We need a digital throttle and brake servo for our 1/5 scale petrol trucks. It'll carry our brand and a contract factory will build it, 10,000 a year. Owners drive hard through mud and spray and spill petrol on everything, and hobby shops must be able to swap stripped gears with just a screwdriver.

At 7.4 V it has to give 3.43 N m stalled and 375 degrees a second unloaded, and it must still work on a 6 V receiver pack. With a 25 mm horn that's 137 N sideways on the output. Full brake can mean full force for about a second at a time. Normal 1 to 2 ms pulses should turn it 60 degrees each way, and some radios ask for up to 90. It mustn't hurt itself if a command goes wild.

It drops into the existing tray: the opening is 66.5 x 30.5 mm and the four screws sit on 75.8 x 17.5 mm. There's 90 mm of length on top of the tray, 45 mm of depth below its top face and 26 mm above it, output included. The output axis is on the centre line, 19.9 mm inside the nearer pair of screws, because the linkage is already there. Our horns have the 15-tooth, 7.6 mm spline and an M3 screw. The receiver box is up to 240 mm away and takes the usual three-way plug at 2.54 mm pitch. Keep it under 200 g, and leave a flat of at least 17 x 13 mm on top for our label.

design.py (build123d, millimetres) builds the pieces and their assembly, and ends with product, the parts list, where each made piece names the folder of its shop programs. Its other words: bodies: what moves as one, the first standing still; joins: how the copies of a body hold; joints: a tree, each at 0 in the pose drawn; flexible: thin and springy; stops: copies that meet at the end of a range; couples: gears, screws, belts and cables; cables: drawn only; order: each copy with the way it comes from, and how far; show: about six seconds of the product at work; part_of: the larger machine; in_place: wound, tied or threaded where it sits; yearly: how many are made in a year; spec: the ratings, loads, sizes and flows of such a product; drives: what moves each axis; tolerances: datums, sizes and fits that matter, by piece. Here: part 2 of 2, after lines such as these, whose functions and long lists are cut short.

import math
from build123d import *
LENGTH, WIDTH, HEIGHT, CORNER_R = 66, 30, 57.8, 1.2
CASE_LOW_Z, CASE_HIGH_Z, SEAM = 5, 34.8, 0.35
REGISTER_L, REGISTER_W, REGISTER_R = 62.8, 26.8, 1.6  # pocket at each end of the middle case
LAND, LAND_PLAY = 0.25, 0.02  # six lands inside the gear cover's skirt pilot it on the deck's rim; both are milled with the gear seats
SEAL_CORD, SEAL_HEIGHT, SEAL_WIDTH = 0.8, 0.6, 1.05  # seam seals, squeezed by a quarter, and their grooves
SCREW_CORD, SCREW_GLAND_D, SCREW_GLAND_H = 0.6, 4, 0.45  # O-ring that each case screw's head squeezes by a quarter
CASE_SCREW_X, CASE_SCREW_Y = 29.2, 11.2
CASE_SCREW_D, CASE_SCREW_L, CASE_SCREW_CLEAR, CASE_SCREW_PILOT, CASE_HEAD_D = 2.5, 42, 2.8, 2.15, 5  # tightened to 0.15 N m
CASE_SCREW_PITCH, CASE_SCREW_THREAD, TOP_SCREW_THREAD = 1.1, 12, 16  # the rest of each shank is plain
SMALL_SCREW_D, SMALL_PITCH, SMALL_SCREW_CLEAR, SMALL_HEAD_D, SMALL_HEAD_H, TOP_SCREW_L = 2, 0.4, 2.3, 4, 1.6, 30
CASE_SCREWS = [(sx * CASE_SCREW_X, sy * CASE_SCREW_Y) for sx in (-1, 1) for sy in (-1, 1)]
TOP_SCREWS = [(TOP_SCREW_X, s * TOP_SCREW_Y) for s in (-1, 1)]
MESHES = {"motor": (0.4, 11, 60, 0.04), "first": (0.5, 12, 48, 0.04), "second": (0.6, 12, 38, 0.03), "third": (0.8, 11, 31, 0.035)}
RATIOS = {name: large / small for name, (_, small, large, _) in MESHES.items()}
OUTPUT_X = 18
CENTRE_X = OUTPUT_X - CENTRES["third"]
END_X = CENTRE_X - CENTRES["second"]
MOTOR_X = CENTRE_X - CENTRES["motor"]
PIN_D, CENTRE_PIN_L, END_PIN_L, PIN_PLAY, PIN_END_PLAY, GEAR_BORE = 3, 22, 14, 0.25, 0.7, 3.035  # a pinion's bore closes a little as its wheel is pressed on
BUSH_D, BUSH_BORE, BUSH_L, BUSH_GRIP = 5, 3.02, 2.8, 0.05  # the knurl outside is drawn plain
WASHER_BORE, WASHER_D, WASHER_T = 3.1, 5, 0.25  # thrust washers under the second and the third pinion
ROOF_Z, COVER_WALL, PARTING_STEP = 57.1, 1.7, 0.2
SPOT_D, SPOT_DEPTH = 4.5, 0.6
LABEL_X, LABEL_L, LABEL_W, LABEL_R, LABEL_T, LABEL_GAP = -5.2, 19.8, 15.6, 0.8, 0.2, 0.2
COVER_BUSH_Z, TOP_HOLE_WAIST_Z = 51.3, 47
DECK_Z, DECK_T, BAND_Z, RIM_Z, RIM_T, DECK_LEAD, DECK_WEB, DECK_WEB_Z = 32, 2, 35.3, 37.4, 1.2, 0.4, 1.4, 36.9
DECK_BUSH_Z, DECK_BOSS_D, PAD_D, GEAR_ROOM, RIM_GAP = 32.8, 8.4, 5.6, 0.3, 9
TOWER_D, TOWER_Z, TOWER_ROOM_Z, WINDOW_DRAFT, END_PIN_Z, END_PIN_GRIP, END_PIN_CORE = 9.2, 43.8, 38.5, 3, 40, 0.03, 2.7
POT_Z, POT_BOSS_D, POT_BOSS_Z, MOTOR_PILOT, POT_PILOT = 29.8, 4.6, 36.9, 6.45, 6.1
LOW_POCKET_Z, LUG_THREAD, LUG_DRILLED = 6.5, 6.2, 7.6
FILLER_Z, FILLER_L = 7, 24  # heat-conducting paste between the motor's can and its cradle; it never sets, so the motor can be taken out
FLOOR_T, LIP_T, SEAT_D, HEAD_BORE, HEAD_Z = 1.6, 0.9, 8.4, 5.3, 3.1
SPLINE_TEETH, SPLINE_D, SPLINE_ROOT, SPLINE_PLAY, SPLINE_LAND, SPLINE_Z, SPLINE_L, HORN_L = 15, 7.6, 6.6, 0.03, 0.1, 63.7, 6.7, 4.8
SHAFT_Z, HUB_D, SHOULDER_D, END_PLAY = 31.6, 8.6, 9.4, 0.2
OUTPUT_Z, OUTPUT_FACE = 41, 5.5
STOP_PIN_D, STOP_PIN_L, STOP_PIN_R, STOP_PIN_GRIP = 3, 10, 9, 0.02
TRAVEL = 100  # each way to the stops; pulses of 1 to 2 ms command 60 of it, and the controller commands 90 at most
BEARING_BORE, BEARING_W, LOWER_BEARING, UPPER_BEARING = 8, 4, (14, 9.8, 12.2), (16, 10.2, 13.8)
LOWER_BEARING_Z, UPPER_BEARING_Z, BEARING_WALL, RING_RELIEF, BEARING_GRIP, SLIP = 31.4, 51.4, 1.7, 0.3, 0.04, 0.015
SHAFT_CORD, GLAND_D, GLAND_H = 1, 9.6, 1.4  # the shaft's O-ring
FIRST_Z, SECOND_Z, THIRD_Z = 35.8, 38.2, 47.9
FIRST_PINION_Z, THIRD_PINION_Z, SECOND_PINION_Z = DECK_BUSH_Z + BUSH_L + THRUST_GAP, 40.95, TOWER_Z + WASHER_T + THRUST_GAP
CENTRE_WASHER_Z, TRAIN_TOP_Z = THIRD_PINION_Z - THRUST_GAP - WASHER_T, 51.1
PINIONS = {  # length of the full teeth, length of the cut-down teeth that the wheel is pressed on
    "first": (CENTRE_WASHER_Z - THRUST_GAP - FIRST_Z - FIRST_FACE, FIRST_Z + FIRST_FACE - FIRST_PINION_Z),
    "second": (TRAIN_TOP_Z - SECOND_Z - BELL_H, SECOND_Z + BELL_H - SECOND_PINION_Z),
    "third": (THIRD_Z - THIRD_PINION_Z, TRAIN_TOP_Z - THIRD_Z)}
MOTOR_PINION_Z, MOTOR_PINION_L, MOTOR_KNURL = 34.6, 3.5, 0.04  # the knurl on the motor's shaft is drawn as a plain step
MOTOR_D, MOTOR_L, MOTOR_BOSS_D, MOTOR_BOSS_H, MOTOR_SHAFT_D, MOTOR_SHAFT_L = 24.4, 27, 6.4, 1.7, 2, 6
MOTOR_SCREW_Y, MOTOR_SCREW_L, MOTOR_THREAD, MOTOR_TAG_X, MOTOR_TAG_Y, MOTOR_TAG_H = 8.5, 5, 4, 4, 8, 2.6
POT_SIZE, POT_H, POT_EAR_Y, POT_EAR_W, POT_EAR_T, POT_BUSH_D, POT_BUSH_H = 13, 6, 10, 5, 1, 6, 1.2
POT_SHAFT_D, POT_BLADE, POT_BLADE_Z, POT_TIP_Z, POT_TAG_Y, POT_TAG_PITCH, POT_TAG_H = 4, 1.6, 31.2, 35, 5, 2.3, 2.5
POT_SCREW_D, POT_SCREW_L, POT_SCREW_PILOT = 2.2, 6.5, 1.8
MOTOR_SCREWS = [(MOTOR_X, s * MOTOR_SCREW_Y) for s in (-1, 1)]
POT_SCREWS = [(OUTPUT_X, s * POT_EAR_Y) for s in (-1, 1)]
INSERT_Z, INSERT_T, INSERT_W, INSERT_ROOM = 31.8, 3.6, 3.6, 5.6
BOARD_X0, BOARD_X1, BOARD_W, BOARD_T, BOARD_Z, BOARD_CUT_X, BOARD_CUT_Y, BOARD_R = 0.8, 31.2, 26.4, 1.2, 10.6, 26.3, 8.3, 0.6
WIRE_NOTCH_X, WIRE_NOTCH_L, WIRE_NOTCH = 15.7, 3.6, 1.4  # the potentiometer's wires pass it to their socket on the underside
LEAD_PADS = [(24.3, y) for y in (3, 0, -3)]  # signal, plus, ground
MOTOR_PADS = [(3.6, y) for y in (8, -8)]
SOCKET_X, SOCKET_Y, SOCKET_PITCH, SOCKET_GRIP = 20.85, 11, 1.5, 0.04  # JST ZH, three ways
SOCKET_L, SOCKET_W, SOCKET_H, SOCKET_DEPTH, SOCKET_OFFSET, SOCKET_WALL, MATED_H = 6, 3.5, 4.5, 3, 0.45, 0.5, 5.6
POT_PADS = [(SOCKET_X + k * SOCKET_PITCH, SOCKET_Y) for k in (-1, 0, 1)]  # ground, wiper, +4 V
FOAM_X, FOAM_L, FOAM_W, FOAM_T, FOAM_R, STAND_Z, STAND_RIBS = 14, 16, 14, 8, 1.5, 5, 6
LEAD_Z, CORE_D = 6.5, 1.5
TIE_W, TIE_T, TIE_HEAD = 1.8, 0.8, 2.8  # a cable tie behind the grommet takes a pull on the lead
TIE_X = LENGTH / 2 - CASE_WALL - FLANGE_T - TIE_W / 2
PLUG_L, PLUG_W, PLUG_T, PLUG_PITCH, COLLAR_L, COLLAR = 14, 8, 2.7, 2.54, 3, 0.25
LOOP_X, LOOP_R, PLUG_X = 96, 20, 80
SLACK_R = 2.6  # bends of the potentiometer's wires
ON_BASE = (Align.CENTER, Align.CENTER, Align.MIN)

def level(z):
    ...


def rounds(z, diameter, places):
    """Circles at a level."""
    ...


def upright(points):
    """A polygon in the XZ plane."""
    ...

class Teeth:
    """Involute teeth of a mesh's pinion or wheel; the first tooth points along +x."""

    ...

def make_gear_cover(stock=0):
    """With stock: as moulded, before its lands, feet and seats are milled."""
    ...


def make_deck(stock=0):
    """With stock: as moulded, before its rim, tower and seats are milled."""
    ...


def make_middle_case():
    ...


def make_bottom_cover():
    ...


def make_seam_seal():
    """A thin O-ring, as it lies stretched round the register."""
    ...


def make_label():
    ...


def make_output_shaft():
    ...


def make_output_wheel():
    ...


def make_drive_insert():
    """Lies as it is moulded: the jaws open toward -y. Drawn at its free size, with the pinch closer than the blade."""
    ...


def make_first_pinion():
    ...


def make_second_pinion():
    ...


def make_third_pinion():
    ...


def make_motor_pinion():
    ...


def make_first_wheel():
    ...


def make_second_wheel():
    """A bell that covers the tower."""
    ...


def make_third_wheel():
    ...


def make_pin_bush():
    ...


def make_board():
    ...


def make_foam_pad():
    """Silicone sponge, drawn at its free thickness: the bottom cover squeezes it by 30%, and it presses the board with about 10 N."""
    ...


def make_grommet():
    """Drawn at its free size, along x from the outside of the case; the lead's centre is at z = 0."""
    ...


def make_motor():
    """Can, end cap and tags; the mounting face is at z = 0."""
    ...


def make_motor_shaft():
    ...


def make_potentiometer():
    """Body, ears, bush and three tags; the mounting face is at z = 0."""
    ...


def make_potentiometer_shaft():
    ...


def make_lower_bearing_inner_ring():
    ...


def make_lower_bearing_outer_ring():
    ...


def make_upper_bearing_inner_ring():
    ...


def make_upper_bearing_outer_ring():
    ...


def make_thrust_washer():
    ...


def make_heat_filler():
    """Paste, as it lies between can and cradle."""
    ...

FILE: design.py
def plug_section(grip=0):
    """A rib on one side keys the sensor's plug."""
    length, width = SOCKET_L - 2 * SOCKET_WALL + grip, SOCKET_W - 2 * SOCKET_WALL + grip
    with BuildSketch() as sketch:
        with Locations((0, SOCKET_OFFSET - 0.2)):
            Rectangle(length, width - 0.4)
        with Locations((0, SOCKET_OFFSET)):
            Rectangle(SOCKET_PITCH, width)
    return sketch.sketch


def make_sensor_socket():
    """Stands on z = 0, with its pins below."""
    with BuildPart() as part:
        with Locations((0, SOCKET_OFFSET)):
            Box(SOCKET_L, SOCKET_W, SOCKET_H, align=ON_BASE)
        extrude(level(SOCKET_H) * plug_section(), -SOCKET_DEPTH, mode=Mode.SUBTRACT)
        extrude(rounds(0, 0.5, [(k * SOCKET_PITCH, 0) for k in (-1, 0, 1)]), -2.2)
    return part.part


def make_sensor_plug():
    """Its nose is at z = 0."""
    height = MATED_H - SOCKET_H + SOCKET_DEPTH
    with BuildPart() as part:
        extrude(plug_section(SOCKET_GRIP), height)
        extrude(rounds(height, 1, [(k * SOCKET_PITCH, 0) for k in (-1, 0, 1)]), -2, mode=Mode.SUBTRACT)
    return part.part


def make_cable_tie():
    """Drawn tight round the ribbon, which runs along x."""
    with BuildPart() as part:
        with BuildSketch(Plane.YZ):
            SlotOverall(3 * CORE_D + 2 * TIE_T, CORE_D + 2 * TIE_T)
            with Locations((1.5 * CORE_D + TIE_HEAD / 2, 0)):
                Rectangle(TIE_HEAD, TIE_HEAD)
            SlotOverall(3 * CORE_D, CORE_D, mode=Mode.SUBTRACT)
        extrude(amount=TIE_W / 2, both=True)
    return part.part


def o_ring(bore, cord):
    with BuildPart() as part:
        Torus((bore + cord) / 2, cord / 2)
    return part.part


def make_shaft_seal():
    return o_ring(BEARING_BORE, SHAFT_CORD)


def make_case_screw_seal():
    return o_ring(CASE_SCREW_D, SCREW_CORD)


def dowel(diameter, length):
    with BuildPart() as part:
        Cylinder(diameter / 2, length, align=ON_BASE)
        chamfer(part.edges().filter_by(GeomType.CIRCLE), diameter / 10)
    return part.part


def make_centre_pin():
    return dowel(PIN_D, CENTRE_PIN_L)


def make_end_pin():
    return dowel(PIN_D, END_PIN_L)


def make_stop_pin():
    """An oversize pin, pressed into a hole that is ground to the nominal size."""
    return dowel(STOP_PIN_D + STOP_PIN_GRIP, STOP_PIN_L)


def pan_screw(diameter, length, head_d, head_h, pointed=False):
    """Pan head with a cross recess; the head bears on z = 0."""
    r, tip_r, tip_l = diameter / 2, diameter * (0.1 if pointed else 0.38), diameter * (0.8 if pointed else 0.12)
    with BuildPart() as part:
        Cylinder(head_d / 2, head_h, align=ON_BASE)
        fillet(part.edges().group_by(Axis.Z)[-1], 0.58 * head_h)
        revolve(upright([(0, 0), (r, 0), (r, tip_l - length), (tip_r, -length), (0, -length)]), Axis.Z)
        wing = upright([(-0.29 * head_d, head_h), (-0.1 * head_d, 0.25 * head_h), (0.1 * head_d, 0.25 * head_h), (0.29 * head_d, head_h)])
        for angle in (0, 90):
            extrude(Rot(0, 0, angle) * wing, 0.07 * head_d, both=True, mode=Mode.SUBTRACT)
    return part.part


def make_top_screw():
    return pan_screw(SMALL_SCREW_D, TOP_SCREW_L, SMALL_HEAD_D, SMALL_HEAD_H)


def make_motor_screw():
    return pan_screw(SMALL_SCREW_D, MOTOR_SCREW_L, SMALL_HEAD_D, SMALL_HEAD_H)


def make_case_screw():
    return pan_screw(CASE_SCREW_D, CASE_SCREW_L, CASE_HEAD_D, 2, pointed=True)


def make_potentiometer_screw():
    return pan_screw(POT_SCREW_D, POT_SCREW_L, 4.2, 1.83, pointed=True)


def make_plug():
    """Lies flat; the cores enter at x = 0 and the sockets face -x."""
    thick = PLUG_T + 2 * COLLAR
    with BuildPart() as part:
        Box(PLUG_L, PLUG_W, PLUG_T, align=(Align.MAX, Align.CENTER, Align.CENTER))
        chamfer(part.edges().filter_by(Axis.X).group_by(Axis.Z)[-1], 0.4)  # these two corners key the plug
        Box(COLLAR_L, PLUG_W + 2 * COLLAR, thick, align=(Align.MAX, Align.CENTER, Align.CENTER))
        extrude(upright([(-PLUG_L / 2 - 1.2, PLUG_T / 2), (-PLUG_L / 2, PLUG_T / 2 - 0.6), (-PLUG_L / 2 + 1.2, PLUG_T / 2)]), PLUG_W, both=True, mode=Mode.SUBTRACT)
        for k in (-1, 0, 1):
            with Locations((0, k * PLUG_PITCH, 0)):
                Box(2 * COLLAR_L, 1.8, 1.8, mode=Mode.SUBTRACT)
            with Locations((-PLUG_L, k * PLUG_PITCH, 0)):
                Box(PLUG_L, 0.9, 0.9, mode=Mode.SUBTRACT)
    return part.part


SECOND_TURN = 180 / MESHES["second"][1]  # half a tooth, so that the teeth mesh
FIRST_TURN = 180 / MESHES["first"][1]
PLUG_Z = PLUG_T / 2 + COLLAR

if __name__ == "__main__":
    bush, washer, seal, case_seal = make_pin_bush(), make_thrust_washer(), make_seam_seal(), make_case_screw_seal()
    top_screw, case_screw, motor_screw, pot_screw = make_top_screw(), make_case_screw(), make_motor_screw(), make_potentiometer_screw()
    assembly = Compound(children=[
        Location((0, 0, 0)) * make_middle_case(),  # Middle case-1
        Location((0, 0, 0)) * make_deck(),  # Deck-1
        Location((0, 0, 0)) * make_gear_cover(),  # Gear cover-1
        Location((0, 0, 0)) * make_bottom_cover(),  # Bottom cover-1
        Location((0, 0, CASE_HIGH_Z + SEAL_HEIGHT / 2)) * seal,  # Seam seal-1
        Location((0, 0, CASE_LOW_Z - SEAL_HEIGHT / 2)) * seal,  # Seam seal-2
        Location((LABEL_X, 0, ROOF_Z - LABEL_T)) * make_label(),  # Label-1
        *[Location((x, y, ROOF_Z - SPOT_DEPTH)) * top_screw for x, y in TOP_SCREWS],  # Top screw
        *[Location((x, y, HEAD_Z), (180, 0, 0)) * case_screw for x, y in CASE_SCREWS],  # Case screw
        *[Location((x, y, HEAD_Z + SCREW_GLAND_H / 2)) * case_seal for x, y in CASE_SCREWS],  # Case screw seal
        Location((MOTOR_X, 0, DECK_Z)) * make_motor(),  # Motor-1
        Location((MOTOR_X, 0, DECK_Z)) * make_motor_shaft(),  # Motor shaft-1
        *[Location((x, y, DECK_Z + DECK_T)) * motor_screw for x, y in MOTOR_SCREWS],  # Motor screw
        Location((MOTOR_X, 0, FILLER_Z)) * make_heat_filler(),  # Heat filler-1
        Location((MOTOR_X, 0, MOTOR_PINION_Z)) * make_motor_pinion(),  # Motor pinion-1
        Location((CENTRE_X, 0, DECK_BUSH_Z)) * bush,  # Pin bush-1
        Location((CENTRE_X, 0, COVER_BUSH_Z)) * bush,  # Pin bush-2
        Location((END_X, 0, COVER_BUSH_Z)) * bush,  # Pin bush-3
        Location((CENTRE_X, 0, DECK_BUSH_Z)) * make_centre_pin(),  # Centre pin-1
        Location((END_X, 0, END_PIN_Z)) * make_end_pin(),  # End pin-1
        *[Location((x, 0, z)) * washer for x, z in ((END_X, TOWER_Z), (CENTRE_X, CENTRE_WASHER_Z))],  # Thrust washer
        Location((CENTRE_X, 0, FIRST_Z), FIRST_TURN) * make_first_wheel(),  # First wheel-1
        Location((CENTRE_X, 0, FIRST_PINION_Z), FIRST_TURN) * make_first_pinion(),  # First pinion-1
        Location((END_X, 0, SECOND_Z), SECOND_TURN) * make_second_wheel(),  # Second wheel-1
        Location((END_X, 0, SECOND_PINION_Z), SECOND_TURN) * make_second_pinion(),  # Second pinion-1
        Location((CENTRE_X, 0, THIRD_Z)) * make_third_wheel(),  # Third wheel-1
        Location((CENTRE_X, 0, TRAIN_TOP_Z), (180, 0, 0)) * make_third_pinion(),  # Third pinion-1
        Location((OUTPUT_X, 0, SHAFT_Z)) * make_output_shaft(),  # Output shaft-1
        Location((OUTPUT_X, 0, OUTPUT_Z)) * make_output_wheel(),  # Output wheel-1
        Location((OUTPUT_X + STOP_PIN_R, 0, OUTPUT_Z)) * make_stop_pin(),  # Stop pin-1
        Location((OUTPUT_X, 0, INSERT_Z), (90, 0, 0)) * make_drive_insert(),  # Drive insert-1
        Location((OUTPUT_X, 0, LOWER_BEARING_Z)) * make_lower_bearing_inner_ring(),  # Lower bearing inner ring-1
        Location((OUTPUT_X, 0, LOWER_BEARING_Z)) * make_lower_bearing_outer_ring(),  # Lower bearing outer ring-1
        Location((OUTPUT_X, 0, UPPER_BEARING_Z)) * make_upper_bearing_inner_ring(),  # Upper bearing inner ring-1
        Location((OUTPUT_X, 0, UPPER_BEARING_Z)) * make_upper_bearing_outer_ring(),  # Upper bearing outer ring-1
        Location((OUTPUT_X, 0, UPPER_BEARING_Z + BEARING_W + GLAND_H / 2)) * make_shaft_seal(),  # Shaft seal-1
        Location((OUTPUT_X, 0, POT_Z)) * make_potentiometer(),  # Potentiometer-1
        Location((OUTPUT_X, 0, POT_Z)) * make_potentiometer_shaft(),  # Potentiometer shaft-1
        *[Location((x, y, POT_Z - POT_EAR_T), (180, 0, 0)) * pot_screw for x, y in POT_SCREWS],  # Potentiometer screw
        Location((0, 0, BOARD_Z)) * make_board(),  # Board-1
        Location((SOCKET_X, SOCKET_Y, BOARD_Z), (180, 0, 0)) * make_sensor_socket(),  # Sensor socket-1
        Location((SOCKET_X, SOCKET_Y, BOARD_Z - SOCKET_H + SOCKET_DEPTH), (180, 0, 0)) * make_sensor_plug(),  # Sensor plug-1
        Location((FOAM_X, 0, BOARD_Z - FOAM_T)) * make_foam_pad(),  # Foam pad-1
        Location((LENGTH / 2, 0, LEAD_Z)) * make_grommet(),  # Grommet-1
        Location((TIE_X, 0, LEAD_Z)) * make_cable_tie(),  # Cable tie-1
        Location((PLUG_X, -2 * LOOP_R, PLUG_Z)) * make_plug(),  # Plug-1
    ])

UP, DOWN, OUT, BACK = [0, 0, 1], [0, 0, -1], [1, 0, 0], [-1, 0, 0]
SCREW_NUMBERS = range(1, len(CASE_SCREWS) + 1)
MOTOR = "brushed DC motor 24.4 x 27, neodymium magnet, 7.4 V, 13200 rpm, stall 30 mN m at 5.9 A, with knurled shaft and suppression capacitors"
POTENTIOMETER = "potentiometer 5 kilohm linear, 13 mm, 220 degrees, with three wires"
SMALL_BEARING, LARGE_BEARING = "ball bearing MR148ZZ 8 x 14 x 4", "ball bearing 688 open, greased, 8 x 16 x 4"


def lead_core(k, colour):
    """One core of the ribbon, from its pad through tie and grommet to the plug; k is its place across the ribbon."""
    (x, y), side = LEAD_PADS[1 - k], k * CORE_D
    quarters, fall = [(1, 0), (0, -1), (-1, 0), (0, 1), (1, 0)], (LEAD_Z - 0.9 - PLUG_Z) / 6
    coil = [([LOOP_X + u * (LOOP_R + side), v * (LOOP_R + side) - LOOP_R, PLUG_Z + fall * (5 - n)], [v, -u, -0.02]) for n, (u, v) in enumerate(quarters)]
    way = [([x, y, BOARD_Z + BOARD_T / 2], DOWN), ([TIE_X - TIE_W / 2, side, LEAD_Z], OUT), ([LENGTH / 2 + 1, side, LEAD_Z], OUT),
           ([LENGTH / 2 + 16, side, LEAD_Z - 0.2 + 0.5 * k], OUT), ([LOOP_X, side, LEAD_Z - 0.9 + 0.5 * k], [1, 0, -0.05]),
           *coil, ([LOOP_X, -2 * LOOP_R - side, PLUG_Z], BACK), ([PLUG_X - COLLAR_L, -2 * LOOP_R - k * PLUG_PITCH, PLUG_Z], BACK)]
    return {"d": CORE_D, "finish": f"{colour} plastic", "through": [["case", *point] for point in way]}


def motor_wire(pad, colour):
    """From a tag, which an iron reaches at the open end of the case, to the board; red goes to the motor's marked tag."""
    x, y = pad
    tag_y, z = math.copysign(MOTOR_TAG_Y, y), DECK_Z - MOTOR_L - MOTOR_TAG_H + 0.9
    way = [([MOTOR_X + MOTOR_TAG_X + 0.2, tag_y, z], OUT), ([x - 4.5, y, z], OUT), ([x, y, z + 4.5], UP), ([x, y, BOARD_Z + BOARD_T / 2], UP)]
    return {"d": 1.3, "finish": f"{colour} plastic", "through": [["case", *point] for point in way]}


def sensor_wire(k, colour):
    """From a tag of the potentiometer, down through the board's notch and up into the plug."""
    (x, y), tag_x, tag_z, plug_z = POT_PADS[1 + k], OUTPUT_X + k * POT_TAG_PITCH, POT_Z - POT_H - POT_TAG_H, BOARD_Z - MATED_H
    notch_x, notch_y = WIRE_NOTCH_X + k, BOARD_W / 2 - WIRE_NOTCH / 2
    way = [([tag_x, POT_TAG_Y, tag_z], DOWN), ([(tag_x + notch_x) / 2, (POT_TAG_Y + notch_y) / 2, tag_z - 1.5 * SLACK_R], [-0.3, 1, -0.2]),
           ([notch_x, notch_y, BOARD_Z + BOARD_T + 1], DOWN), ([notch_x, notch_y, BOARD_Z], DOWN), ([notch_x, y - 0.5 - k, plug_z], DOWN),
           ([(notch_x + x) / 2, y - 0.5 - k, plug_z - SLACK_R], OUT), ([x, y, plug_z], UP), ([x, y, plug_z + 2], UP)]
    return {"d": 0.8, "finish": f"{colour} plastic", "through": [["case", *point] for point in way]}


def hardened_pin(diameter, length):
    return {"bought": f"dowel pin ISO 8734 {diameter} m6 x {length}, hardened and ground", "material": "bearing steel 100Cr6", "finish": "steel"}


def put(copies, way, travel):
    return {"put": copies, "from": way, "travel": travel}


def hinge(name, body, x):
    return {"name": name, "type": "hinge", "on": "case", "moves": body, "at": [x, 0, OUTPUT_Z], "axis": UP}


def held_round(x, z, size):
    return {"at": [x, 0, z], "size": size, "position": 0.05}


def held_face(x, z):
    return {"at": [x, 0, z], "place": 0.03}


def pilot_faces(inset):
    """The four sides on which the cover is piloted."""
    z, x, y = RIM_Z - 1, REGISTER_L / 2 - inset, REGISTER_W / 2 - inset
    return [{"at": [s * u, s * v, z], "place": 0.02} for s in (-1, 1) for u, v in ((x, CASE_SCREW_Y - 1), (CASE_SCREW_X - 1, y))]


product = {
    "name": "1/5 scale digital RC throttle servo",
    "yearly": 10000,
    "pieces": {
        "Gear cover": {"folder": "gear_cover", "material": "PA6-GF30", "finish": "#2b2b2b plastic"},
        "Deck": {"folder": "deck", "material": "PA6-GF30", "finish": "#2b2b2b plastic"},
        "Bottom cover": {"folder": "bottom_cover", "material": "PA6-GF30", "finish": "#2b2b2b plastic"},
        "Middle case": {"folder": "middle_case", "material": "aluminium 6063-T6", "finish": "#2d2c2b anodised aluminium",
                        "threads": [{"male": False, "d": SMALL_SCREW_D, "pitch": SMALL_PITCH, "from": [x, y, DECK_Z], "to": [x, y, DECK_Z - LUG_THREAD]} for x, y in TOP_SCREWS]},
        "Output shaft": {"folder": "output_shaft", "material": "aluminium 7075-T6", "finish": "#9a8b60 anodised aluminium"},
        "Output wheel": {"folder": "output_wheel", "material": "case-hardening steel 16MnCr5", "finish": "steel"},
        "Drive insert": {"folder": "drive_insert", "material": "acetal (POM)", "finish": "white plastic", "flexible": True},
        "Third wheel": {"folder": "third_wheel", "material": "case-hardening steel 16MnCr5", "finish": "steel"},
        "Third pinion": {"folder": "third_pinion", "material": "case-hardening steel 16MnCr5", "finish": "steel"},
        "Second wheel": {"folder": "second_wheel", "material": "alloy steel 42CrMo4", "finish": "steel"},
        "Second pinion": {"folder": "second_pinion", "material": "case-hardening steel 16MnCr5", "finish": "steel"},
        "First wheel": {"folder": "first_wheel", "material": "brass C360", "finish": "brass"},
        "First pinion": {"folder": "first_pinion", "material": "case-hardening steel 16MnCr5", "finish": "steel"},
        "Motor pinion": {"folder": "motor_pinion", "material": "brass C360", "finish": "brass"},
        "Pin bush": {"folder": "pin_bush", "material": "brass C360", "finish": "brass"},
        "Board": {"folder": "board", "material": "FR4", "finish": "green"},
        "Foam pad": {"folder": "foam_pad", "material": "foam", "finish": "dark grey foam"},
        "Grommet": {"folder": "grommet", "material": "rubber NBR", "finish": "black rubber"},
        "Label": {"folder": "label", "material": "PET", "finish": "#38332f plastic"},
        "Motor": {"bought": MOTOR, "material": "steel", "finish": "zinc steel", "grams": 42,
                  "threads": [{"male": False, "d": SMALL_SCREW_D, "pitch": SMALL_PITCH, "from": [0, y, 0], "to": [0, y, -MOTOR_THREAD]} for _, y in MOTOR_SCREWS]},
        "Motor shaft": {"bought": MOTOR, "material": "steel", "finish": "steel", "grams": 0.8},
        "Potentiometer": {"bought": POTENTIOMETER, "material": "PBT-GF30", "finish": "black plastic", "grams": 2},
        "Potentiometer shaft": {"bought": POTENTIOMETER, "material": "acetal (POM)", "finish": "black plastic", "grams": 0.4},
        "Lower bearing inner ring": {"bought": SMALL_BEARING, "material": "bearing steel 100Cr6", "finish": "steel", "grams": 0.7},
        "Lower bearing outer ring": {"bought": SMALL_BEARING, "material": "bearing steel 100Cr6", "finish": "steel", "grams": 1.4},
        "Upper bearing inner ring": {"bought": LARGE_BEARING, "material": "bearing steel 100Cr6", "finish": "steel", "grams": 0.9},
        "Upper bearing outer ring": {"bought": LARGE_BEARING, "material": "bearing steel 100Cr6", "finish": "steel", "grams": 2.2},
        "Thrust washer": {"bought": f"thrust washer {WASHER_BORE} x {WASHER_D} x {WASHER_T}, graphite-filled nylon", "material": "PA6", "finish": "black plastic"},
        "Heat filler": {"bought": "heat-conducting paste, silicone, non-setting, 1.5 W/m K", "material": "silicone", "finish": "white rubber", "grams": 0.8},
        "Sensor socket": {"bought": "JST ZH socket B3B-ZR, 3 ways at 1.5 mm", "material": "PA6", "finish": "white plastic", "grams": 0.1},
        "Sensor plug": {"bought": "JST ZH plug ZHR-3, keyed, with crimped contacts", "material": "PA6", "finish": "white plastic", "grams": 0.1},
        "Cable tie": {"bought": f"cable tie {TIE_W} x 71, cut short", "material": "PA6", "finish": "black plastic"},
        "Centre pin": hardened_pin(PIN_D, CENTRE_PIN_L), "End pin": hardened_pin(PIN_D, END_PIN_L),
        "Stop pin": {"bought": f"oversize dowel pin {STOP_PIN_D + STOP_PIN_GRIP:g} h6 x {STOP_PIN_L}, hardened and ground", "material": "bearing steel 100Cr6", "finish": "steel"},
        "Top screw": {"bought": f"pan head screw DIN 7985, cross recess, M{SMALL_SCREW_D} x {TOP_SCREW_L}, thread lock, sealing coat under the head",
                      "material": "steel", "finish": "blackened steel", "grams": 0.8,
                      "threads": [{"male": True, "d": SMALL_SCREW_D, "pitch": SMALL_PITCH, "from": [0, 0, TOP_SCREW_THREAD - TOP_SCREW_L], "to": [0, 0, -TOP_SCREW_L]}]},
        "Motor screw": {"bought": f"ISO7045 M{SMALL_SCREW_D}x{MOTOR_SCREW_L} thread lock"},
        "Case screw": {"bought": f"pan head tapping screw for plastics, cross recess, {CASE_SCREW_D} x {CASE_SCREW_L}, part threaded", "material": "steel", "finish": "blackened steel",
                       "threads": [{"male": True, "d": CASE_SCREW_D, "pitch": -CASE_SCREW_PITCH, "from": [0, 0, CASE_SCREW_THREAD - CASE_SCREW_L], "to": [0, 0, -CASE_SCREW_L]}]},
        "Potentiometer screw": {"bought": f"TAPPING {POT_SCREW_D}x{POT_SCREW_L}"},
        "Shaft seal": {"bought": f"ORING {BEARING_BORE}x{SHAFT_CORD}", "material": "rubber NBR"},
        "Case screw seal": {"bought": f"ORING {CASE_SCREW_D}x{SCREW_CORD}", "material": "rubber NBR"},
        "Seam seal": {"bought": "O-ring 55 x 0.8 NBR 70", "material": "rubber NBR", "finish": "black rubber", "grams": 0.1},
        "Plug": {"bought": "JR servo plug, 3 ways at 2.54 mm, with crimped sockets", "material": "PA6", "finish": "black plastic", "grams": 0.6},
    },
    "bodies": {
        "case": ["Middle case-1"],
        "output": ["Output shaft-1", "Output wheel-1", "Stop pin-1", "Drive insert-1", "Lower bearing inner ring-1", "Upper bearing inner ring-1", "Potentiometer shaft-1"],
        "third gear": ["Third wheel-1", "Third pinion-1"],
        "second gear": ["Second wheel-1", "Second pinion-1"],
        "first gear": ["First wheel-1", "First pinion-1"],
        "rotor": ["Motor shaft-1", "Motor pinion-1"],
    },
    # The wheels' torque passes by their pinions' cut-down teeth. What is pressed into plastic is also shut in along its axis.
    # The heat filler is a paste that only clings to the cradle; the motor is held by its screws.
    "joins": [
        ["Motor pinion-1", "Motor shaft-1", "press"], ["First wheel-1", "First pinion-1", "press"], ["Second wheel-1", "Second pinion-1", "press"],
        ["Third wheel-1", "Third pinion-1", "press"], ["Output wheel-1", "Output shaft-1", "press"], ["Stop pin-1", "Output wheel-1", "press"],
        ["Drive insert-1", "Output shaft-1", "press"], ["Drive insert-1", "Potentiometer shaft-1", "clamp"],
        ["Lower bearing outer ring-1", "Deck-1", "press"], ["Upper bearing outer ring-1", "Gear cover-1", "press"],
        ["Pin bush-1", "Deck-1", "press"], ["Pin bush-2", "Gear cover-1", "press"], ["Pin bush-3", "Gear cover-1", "press"], ["End pin-1", "Deck-1", "press"],
        ["Sensor socket-1", "Board-1", "solder"], ["Sensor plug-1", "Sensor socket-1", "press"],
        ["Heat filler-1", "Middle case-1", "glue"], ["Label-1", "Gear cover-1", "glue"], ["Foam pad-1", "Board-1", "glue"],
    ],

    "joints": [
        {**hinge("output", "output", OUTPUT_X), "range": [-TRAVEL, TRAVEL]},
        hinge("third gear", "third gear", CENTRE_X), hinge("second gear", "second gear", END_X),
        hinge("first gear", "first gear", CENTRE_X), hinge("rotor", "rotor", MOTOR_X),
    ],
    "stops": [{"joint": "output", "at": side * TRAVEL, "between": ["Stop pin-1", "Gear cover-1"]} for side in (-1, 1)],
    "couples": [
        {"follows": "third gear", "drive": "output", "ratio": -RATIOS["third"], "between": ["Third pinion-1", "Output wheel-1"]},
        {"follows": "second gear", "drive": "third gear", "ratio": -RATIOS["second"], "between": ["Second pinion-1", "Third wheel-1"]},
        {"follows": "first gear", "drive": "second gear", "ratio": -RATIOS["first"], "between": ["First pinion-1", "Second wheel-1"]},
        {"follows": "rotor", "drive": "first gear", "ratio": -RATIOS["motor"], "between": ["Motor pinion-1", "First wheel-1"]},
    ],
    "drives": [{"joint": "output", "by": ["Motor-1", "Motor shaft-1"], "rated": 0.95, "peak": 3.43, "speed": 375, "brake": False}],
    # Rails: +BATT, 6.0 to 7.4 V from the receiver through the red and brown cores, 5.6 A at most; +4V from the board's regulator, 15 mA.
    # Motor: MOSFET bridge behind a shunt, red and black wire. Potentiometer: +4V, the controller's converter input and ground, three wires to a keyed plug.
    # Command: 1 to 2 ms pulses of 3 V or more on the orange core. There is no brake, fan or stop button; the radio's failsafe sets the throttle.
    "cables": [lead_core(1, "#ff8a2a"), lead_core(0, "#e01818"), lead_core(-1, "#4a2a22"), motor_wire(MOTOR_PADS[0], "red"), motor_wire(MOTOR_PADS[1], "black"),
               sensor_wire(-1, "black"), sensor_wire(0, "white"), sensor_wire(1, "red")],
    # The potentiometer is turned to mid travel before the output goes on its blade. Lead, grommet, tie and motor wires are fitted
    # to the board and tested on the bench; here board, grommet, tie and plug are put one by one
    "order": [
        {"group": "motor", "steps": [{"put": ["Motor-1", "Motor shaft-1"]}, put(["Motor pinion-1"], UP, 6)]},
        {"group": "deck", "steps": [
            {"put": ["Deck-1"]}, put(["Pin bush-1"], UP, 14), put(["End pin-1"], UP, 8), put(["Lower bearing inner ring-1", "Lower bearing outer ring-1"], UP, 14),
            put(["Potentiometer-1", "Potentiometer shaft-1"], DOWN, 10), put(["Potentiometer screw-1", "Potentiometer screw-2"], DOWN, 10),
            put(["@motor"], DOWN, 10), put(["Motor screw-1", "Motor screw-2"], UP, 22)]},
        {"group": "first gear", "steps": [{"put": ["First wheel-1"]}, put(["First pinion-1"], UP, 6)]},
        {"group": "second gear", "steps": [{"put": ["Second wheel-1"]}, put(["Second pinion-1"], UP, 6)]},
        {"group": "third gear", "steps": [{"put": ["Third pinion-1"]}, put(["Third wheel-1"], UP, 6)]},
        {"group": "output wheel", "steps": [{"put": ["Output wheel-1"]}, put(["Stop pin-1"], UP, 8)]},
        {"group": "output", "steps": [{"put": ["Output shaft-1"]}, put(["@output wheel"], UP, 25), put(["Drive insert-1"], DOWN, 10)]},
        {"group": "cover", "steps": [
            {"put": ["Gear cover-1"]}, put(["Pin bush-2", "Pin bush-3"], DOWN, 22), put(["Shaft seal-1"], DOWN, 24),
            put(["Upper bearing inner ring-1", "Upper bearing outer ring-1"], DOWN, 22)]},
        {"group": "board", "steps": [{"put": ["Board-1"]}, put(["Sensor socket-1"], DOWN, 4), put(["Foam pad-1"], DOWN, 10)]},
        {"group": "bottom", "steps": [{"put": ["Bottom cover-1"]}, put(["Seam seal-2"], UP, 6)]},
        # each O-ring is rolled on its screw over a thimble that covers the thread
        *[{"group": f"case screw {n}", "steps": [{"put": [f"Case screw-{n}"]}, put([f"Case screw seal-{n}"], UP, 44)]} for n in SCREW_NUMBERS],
        {"put": ["Middle case-1"]}, put(["@deck"], UP, 36), {"put": ["Heat filler-1"], "in_place": "poured"}, put(["Seam seal-1"], UP, 22), put(["Centre pin-1"], UP, 24),
        put(["@first gear"], UP, 22), put(["Thrust washer-1"], UP, 14), put(["@second gear"], UP, 20), put(["Thrust washer-2"], UP, 16),
        put(["@output"], UP, 25), put(["@third gear"], UP, 25), put(["@cover"], UP, 32), put(["Top screw-1", "Top screw-2"], UP, 38),
        put(["@board"], DOWN, 20), put(["Sensor plug-1"], DOWN, 8), put(["Grommet-1"], DOWN, 10), {"put": ["Cable tie-1"], "in_place": "tied"}, put(["Plug-1"], UP, 10),
        put(["@bottom"], DOWN, 14), *[put([f"@case screw {n}"], DOWN, 48) for n in SCREW_NUMBERS], put(["Label-1"], UP, 10),
    ],
    "show": [{"move": {"output": 60}, "seconds": 0.9}, {"move": {"output": 0}, "seconds": 0.7}, {"move": {"output": -60}, "seconds": 0.9},
             {"move": {"output": 90}, "seconds": 1.3}, {"move": {"output": -90}, "seconds": 1.4}, {"move": {"output": 0}, "seconds": 0.8}],
    # Deck and cover each have their seats, pilot faces and feet cut in one set-up. Gear centres then stray 0.05 at most, and the last mesh has room for 0.09;
    # end float is 0.2 +-0.15 on the output and 0.25 or more +-0.2 on the pins. Each pinion's bore and spline are ground in one chucking.
    "tolerances": {
        "Deck": {"general": "ISO 2768-mK", "datums": [[CASE_SCREW_X - 2, CASE_SCREW_Y, RIM_Z], [OUTPUT_X, 0, LOWER_BEARING_Z + 2], [END_X, 0, END_PIN_Z + 2]],
                 "features": [held_round(OUTPUT_X, LOWER_BEARING_Z + 2, "H7"), held_round(CENTRE_X, DECK_BUSH_Z + 1, "H8"), held_round(END_X, END_PIN_Z + 2, "H7"),
                              {"at": [MOTOR_X, 0, DECK_Z + 1], "size": [-0.02, 0.08], "position": 0.14}, *pilot_faces(LAND + LAND_PLAY),
                              held_face(OUTPUT_X + LOWER_BEARING[0] / 2 - 0.4, LOWER_BEARING_Z), held_face(CENTRE_X + 2, DECK_BUSH_Z), held_face(END_X - 3, TOWER_Z)]},
        "Gear cover": {"general": "ISO 2768-mK", "datums": [[CASE_SCREW_X - 2, CASE_SCREW_Y, RIM_Z], [OUTPUT_X, 0, UPPER_BEARING_Z + 2], [END_X, 0, COVER_BUSH_Z + 2]],
                       "features": [held_round(OUTPUT_X, UPPER_BEARING_Z + 2, "H7"), *[held_round(x, COVER_BUSH_Z + 2, "H8") for x in (CENTRE_X, END_X)], *pilot_faces(LAND),
                                    held_face(OUTPUT_X + UPPER_BEARING[0] / 2 - 0.4, UPPER_BEARING_Z + BEARING_W),
                                    *[held_face(x + 2, COVER_BUSH_Z + BUSH_L) for x in (CENTRE_X, END_X)]]},
        "Output shaft": {"general": "ISO 2768-fH", "datums": [[HUB_D / 2 - 0.1, 0, LOWER_BEARING_Z + BEARING_W - SHAFT_Z], [BEARING_BORE / 2, 0, 2]],
                         "features": [*[{"at": [BEARING_BORE / 2, 0, z + 2 - SHAFT_Z], "size": "js6", "position": 0.02} for z in (LOWER_BEARING_Z, UPPER_BEARING_Z)],
                                      held_face(SHOULDER_D / 2 - 0.3, UPPER_BEARING_Z - END_PLAY - SHAFT_Z)]},
        "Pin bush": {"general": "ISO 2768-fH", "datums": [[2, 0, 0], [0, 0, BUSH_L / 2]], "features": [{"at": [0, 0, BUSH_L / 2], "size": "JS7"}, held_face(2, BUSH_L)]},
        **{f"{mesh.capitalize()} pinion": {"general": "ISO 2768-fH", "datums": [[GEAR_BORE / 2, 0, stub], [GEAR_BORE / 2 + 0.5, 0, 0]],
                                            "features": [{"at": [Teeth(mesh).pitch, 0, stub / 2], "size": "js6", "position": 0.02},
                                                         held_face(GEAR_BORE / 2 + 0.5, stub + full)]} for mesh, (full, stub) in PINIONS.items()},
    },
    "part_of": "1/5 scale radio-controlled petrol truck",
    "spec": {"grams": 167, "volts": 7.4,
             "loads": [{"joint": "output", "newton_metres": 3.43},
                       {"on": "Output shaft-1", "newtons": 137, "way": [0, 1, 0], "at": [OUTPUT_X, 0, SPLINE_Z - 2]}]},
}
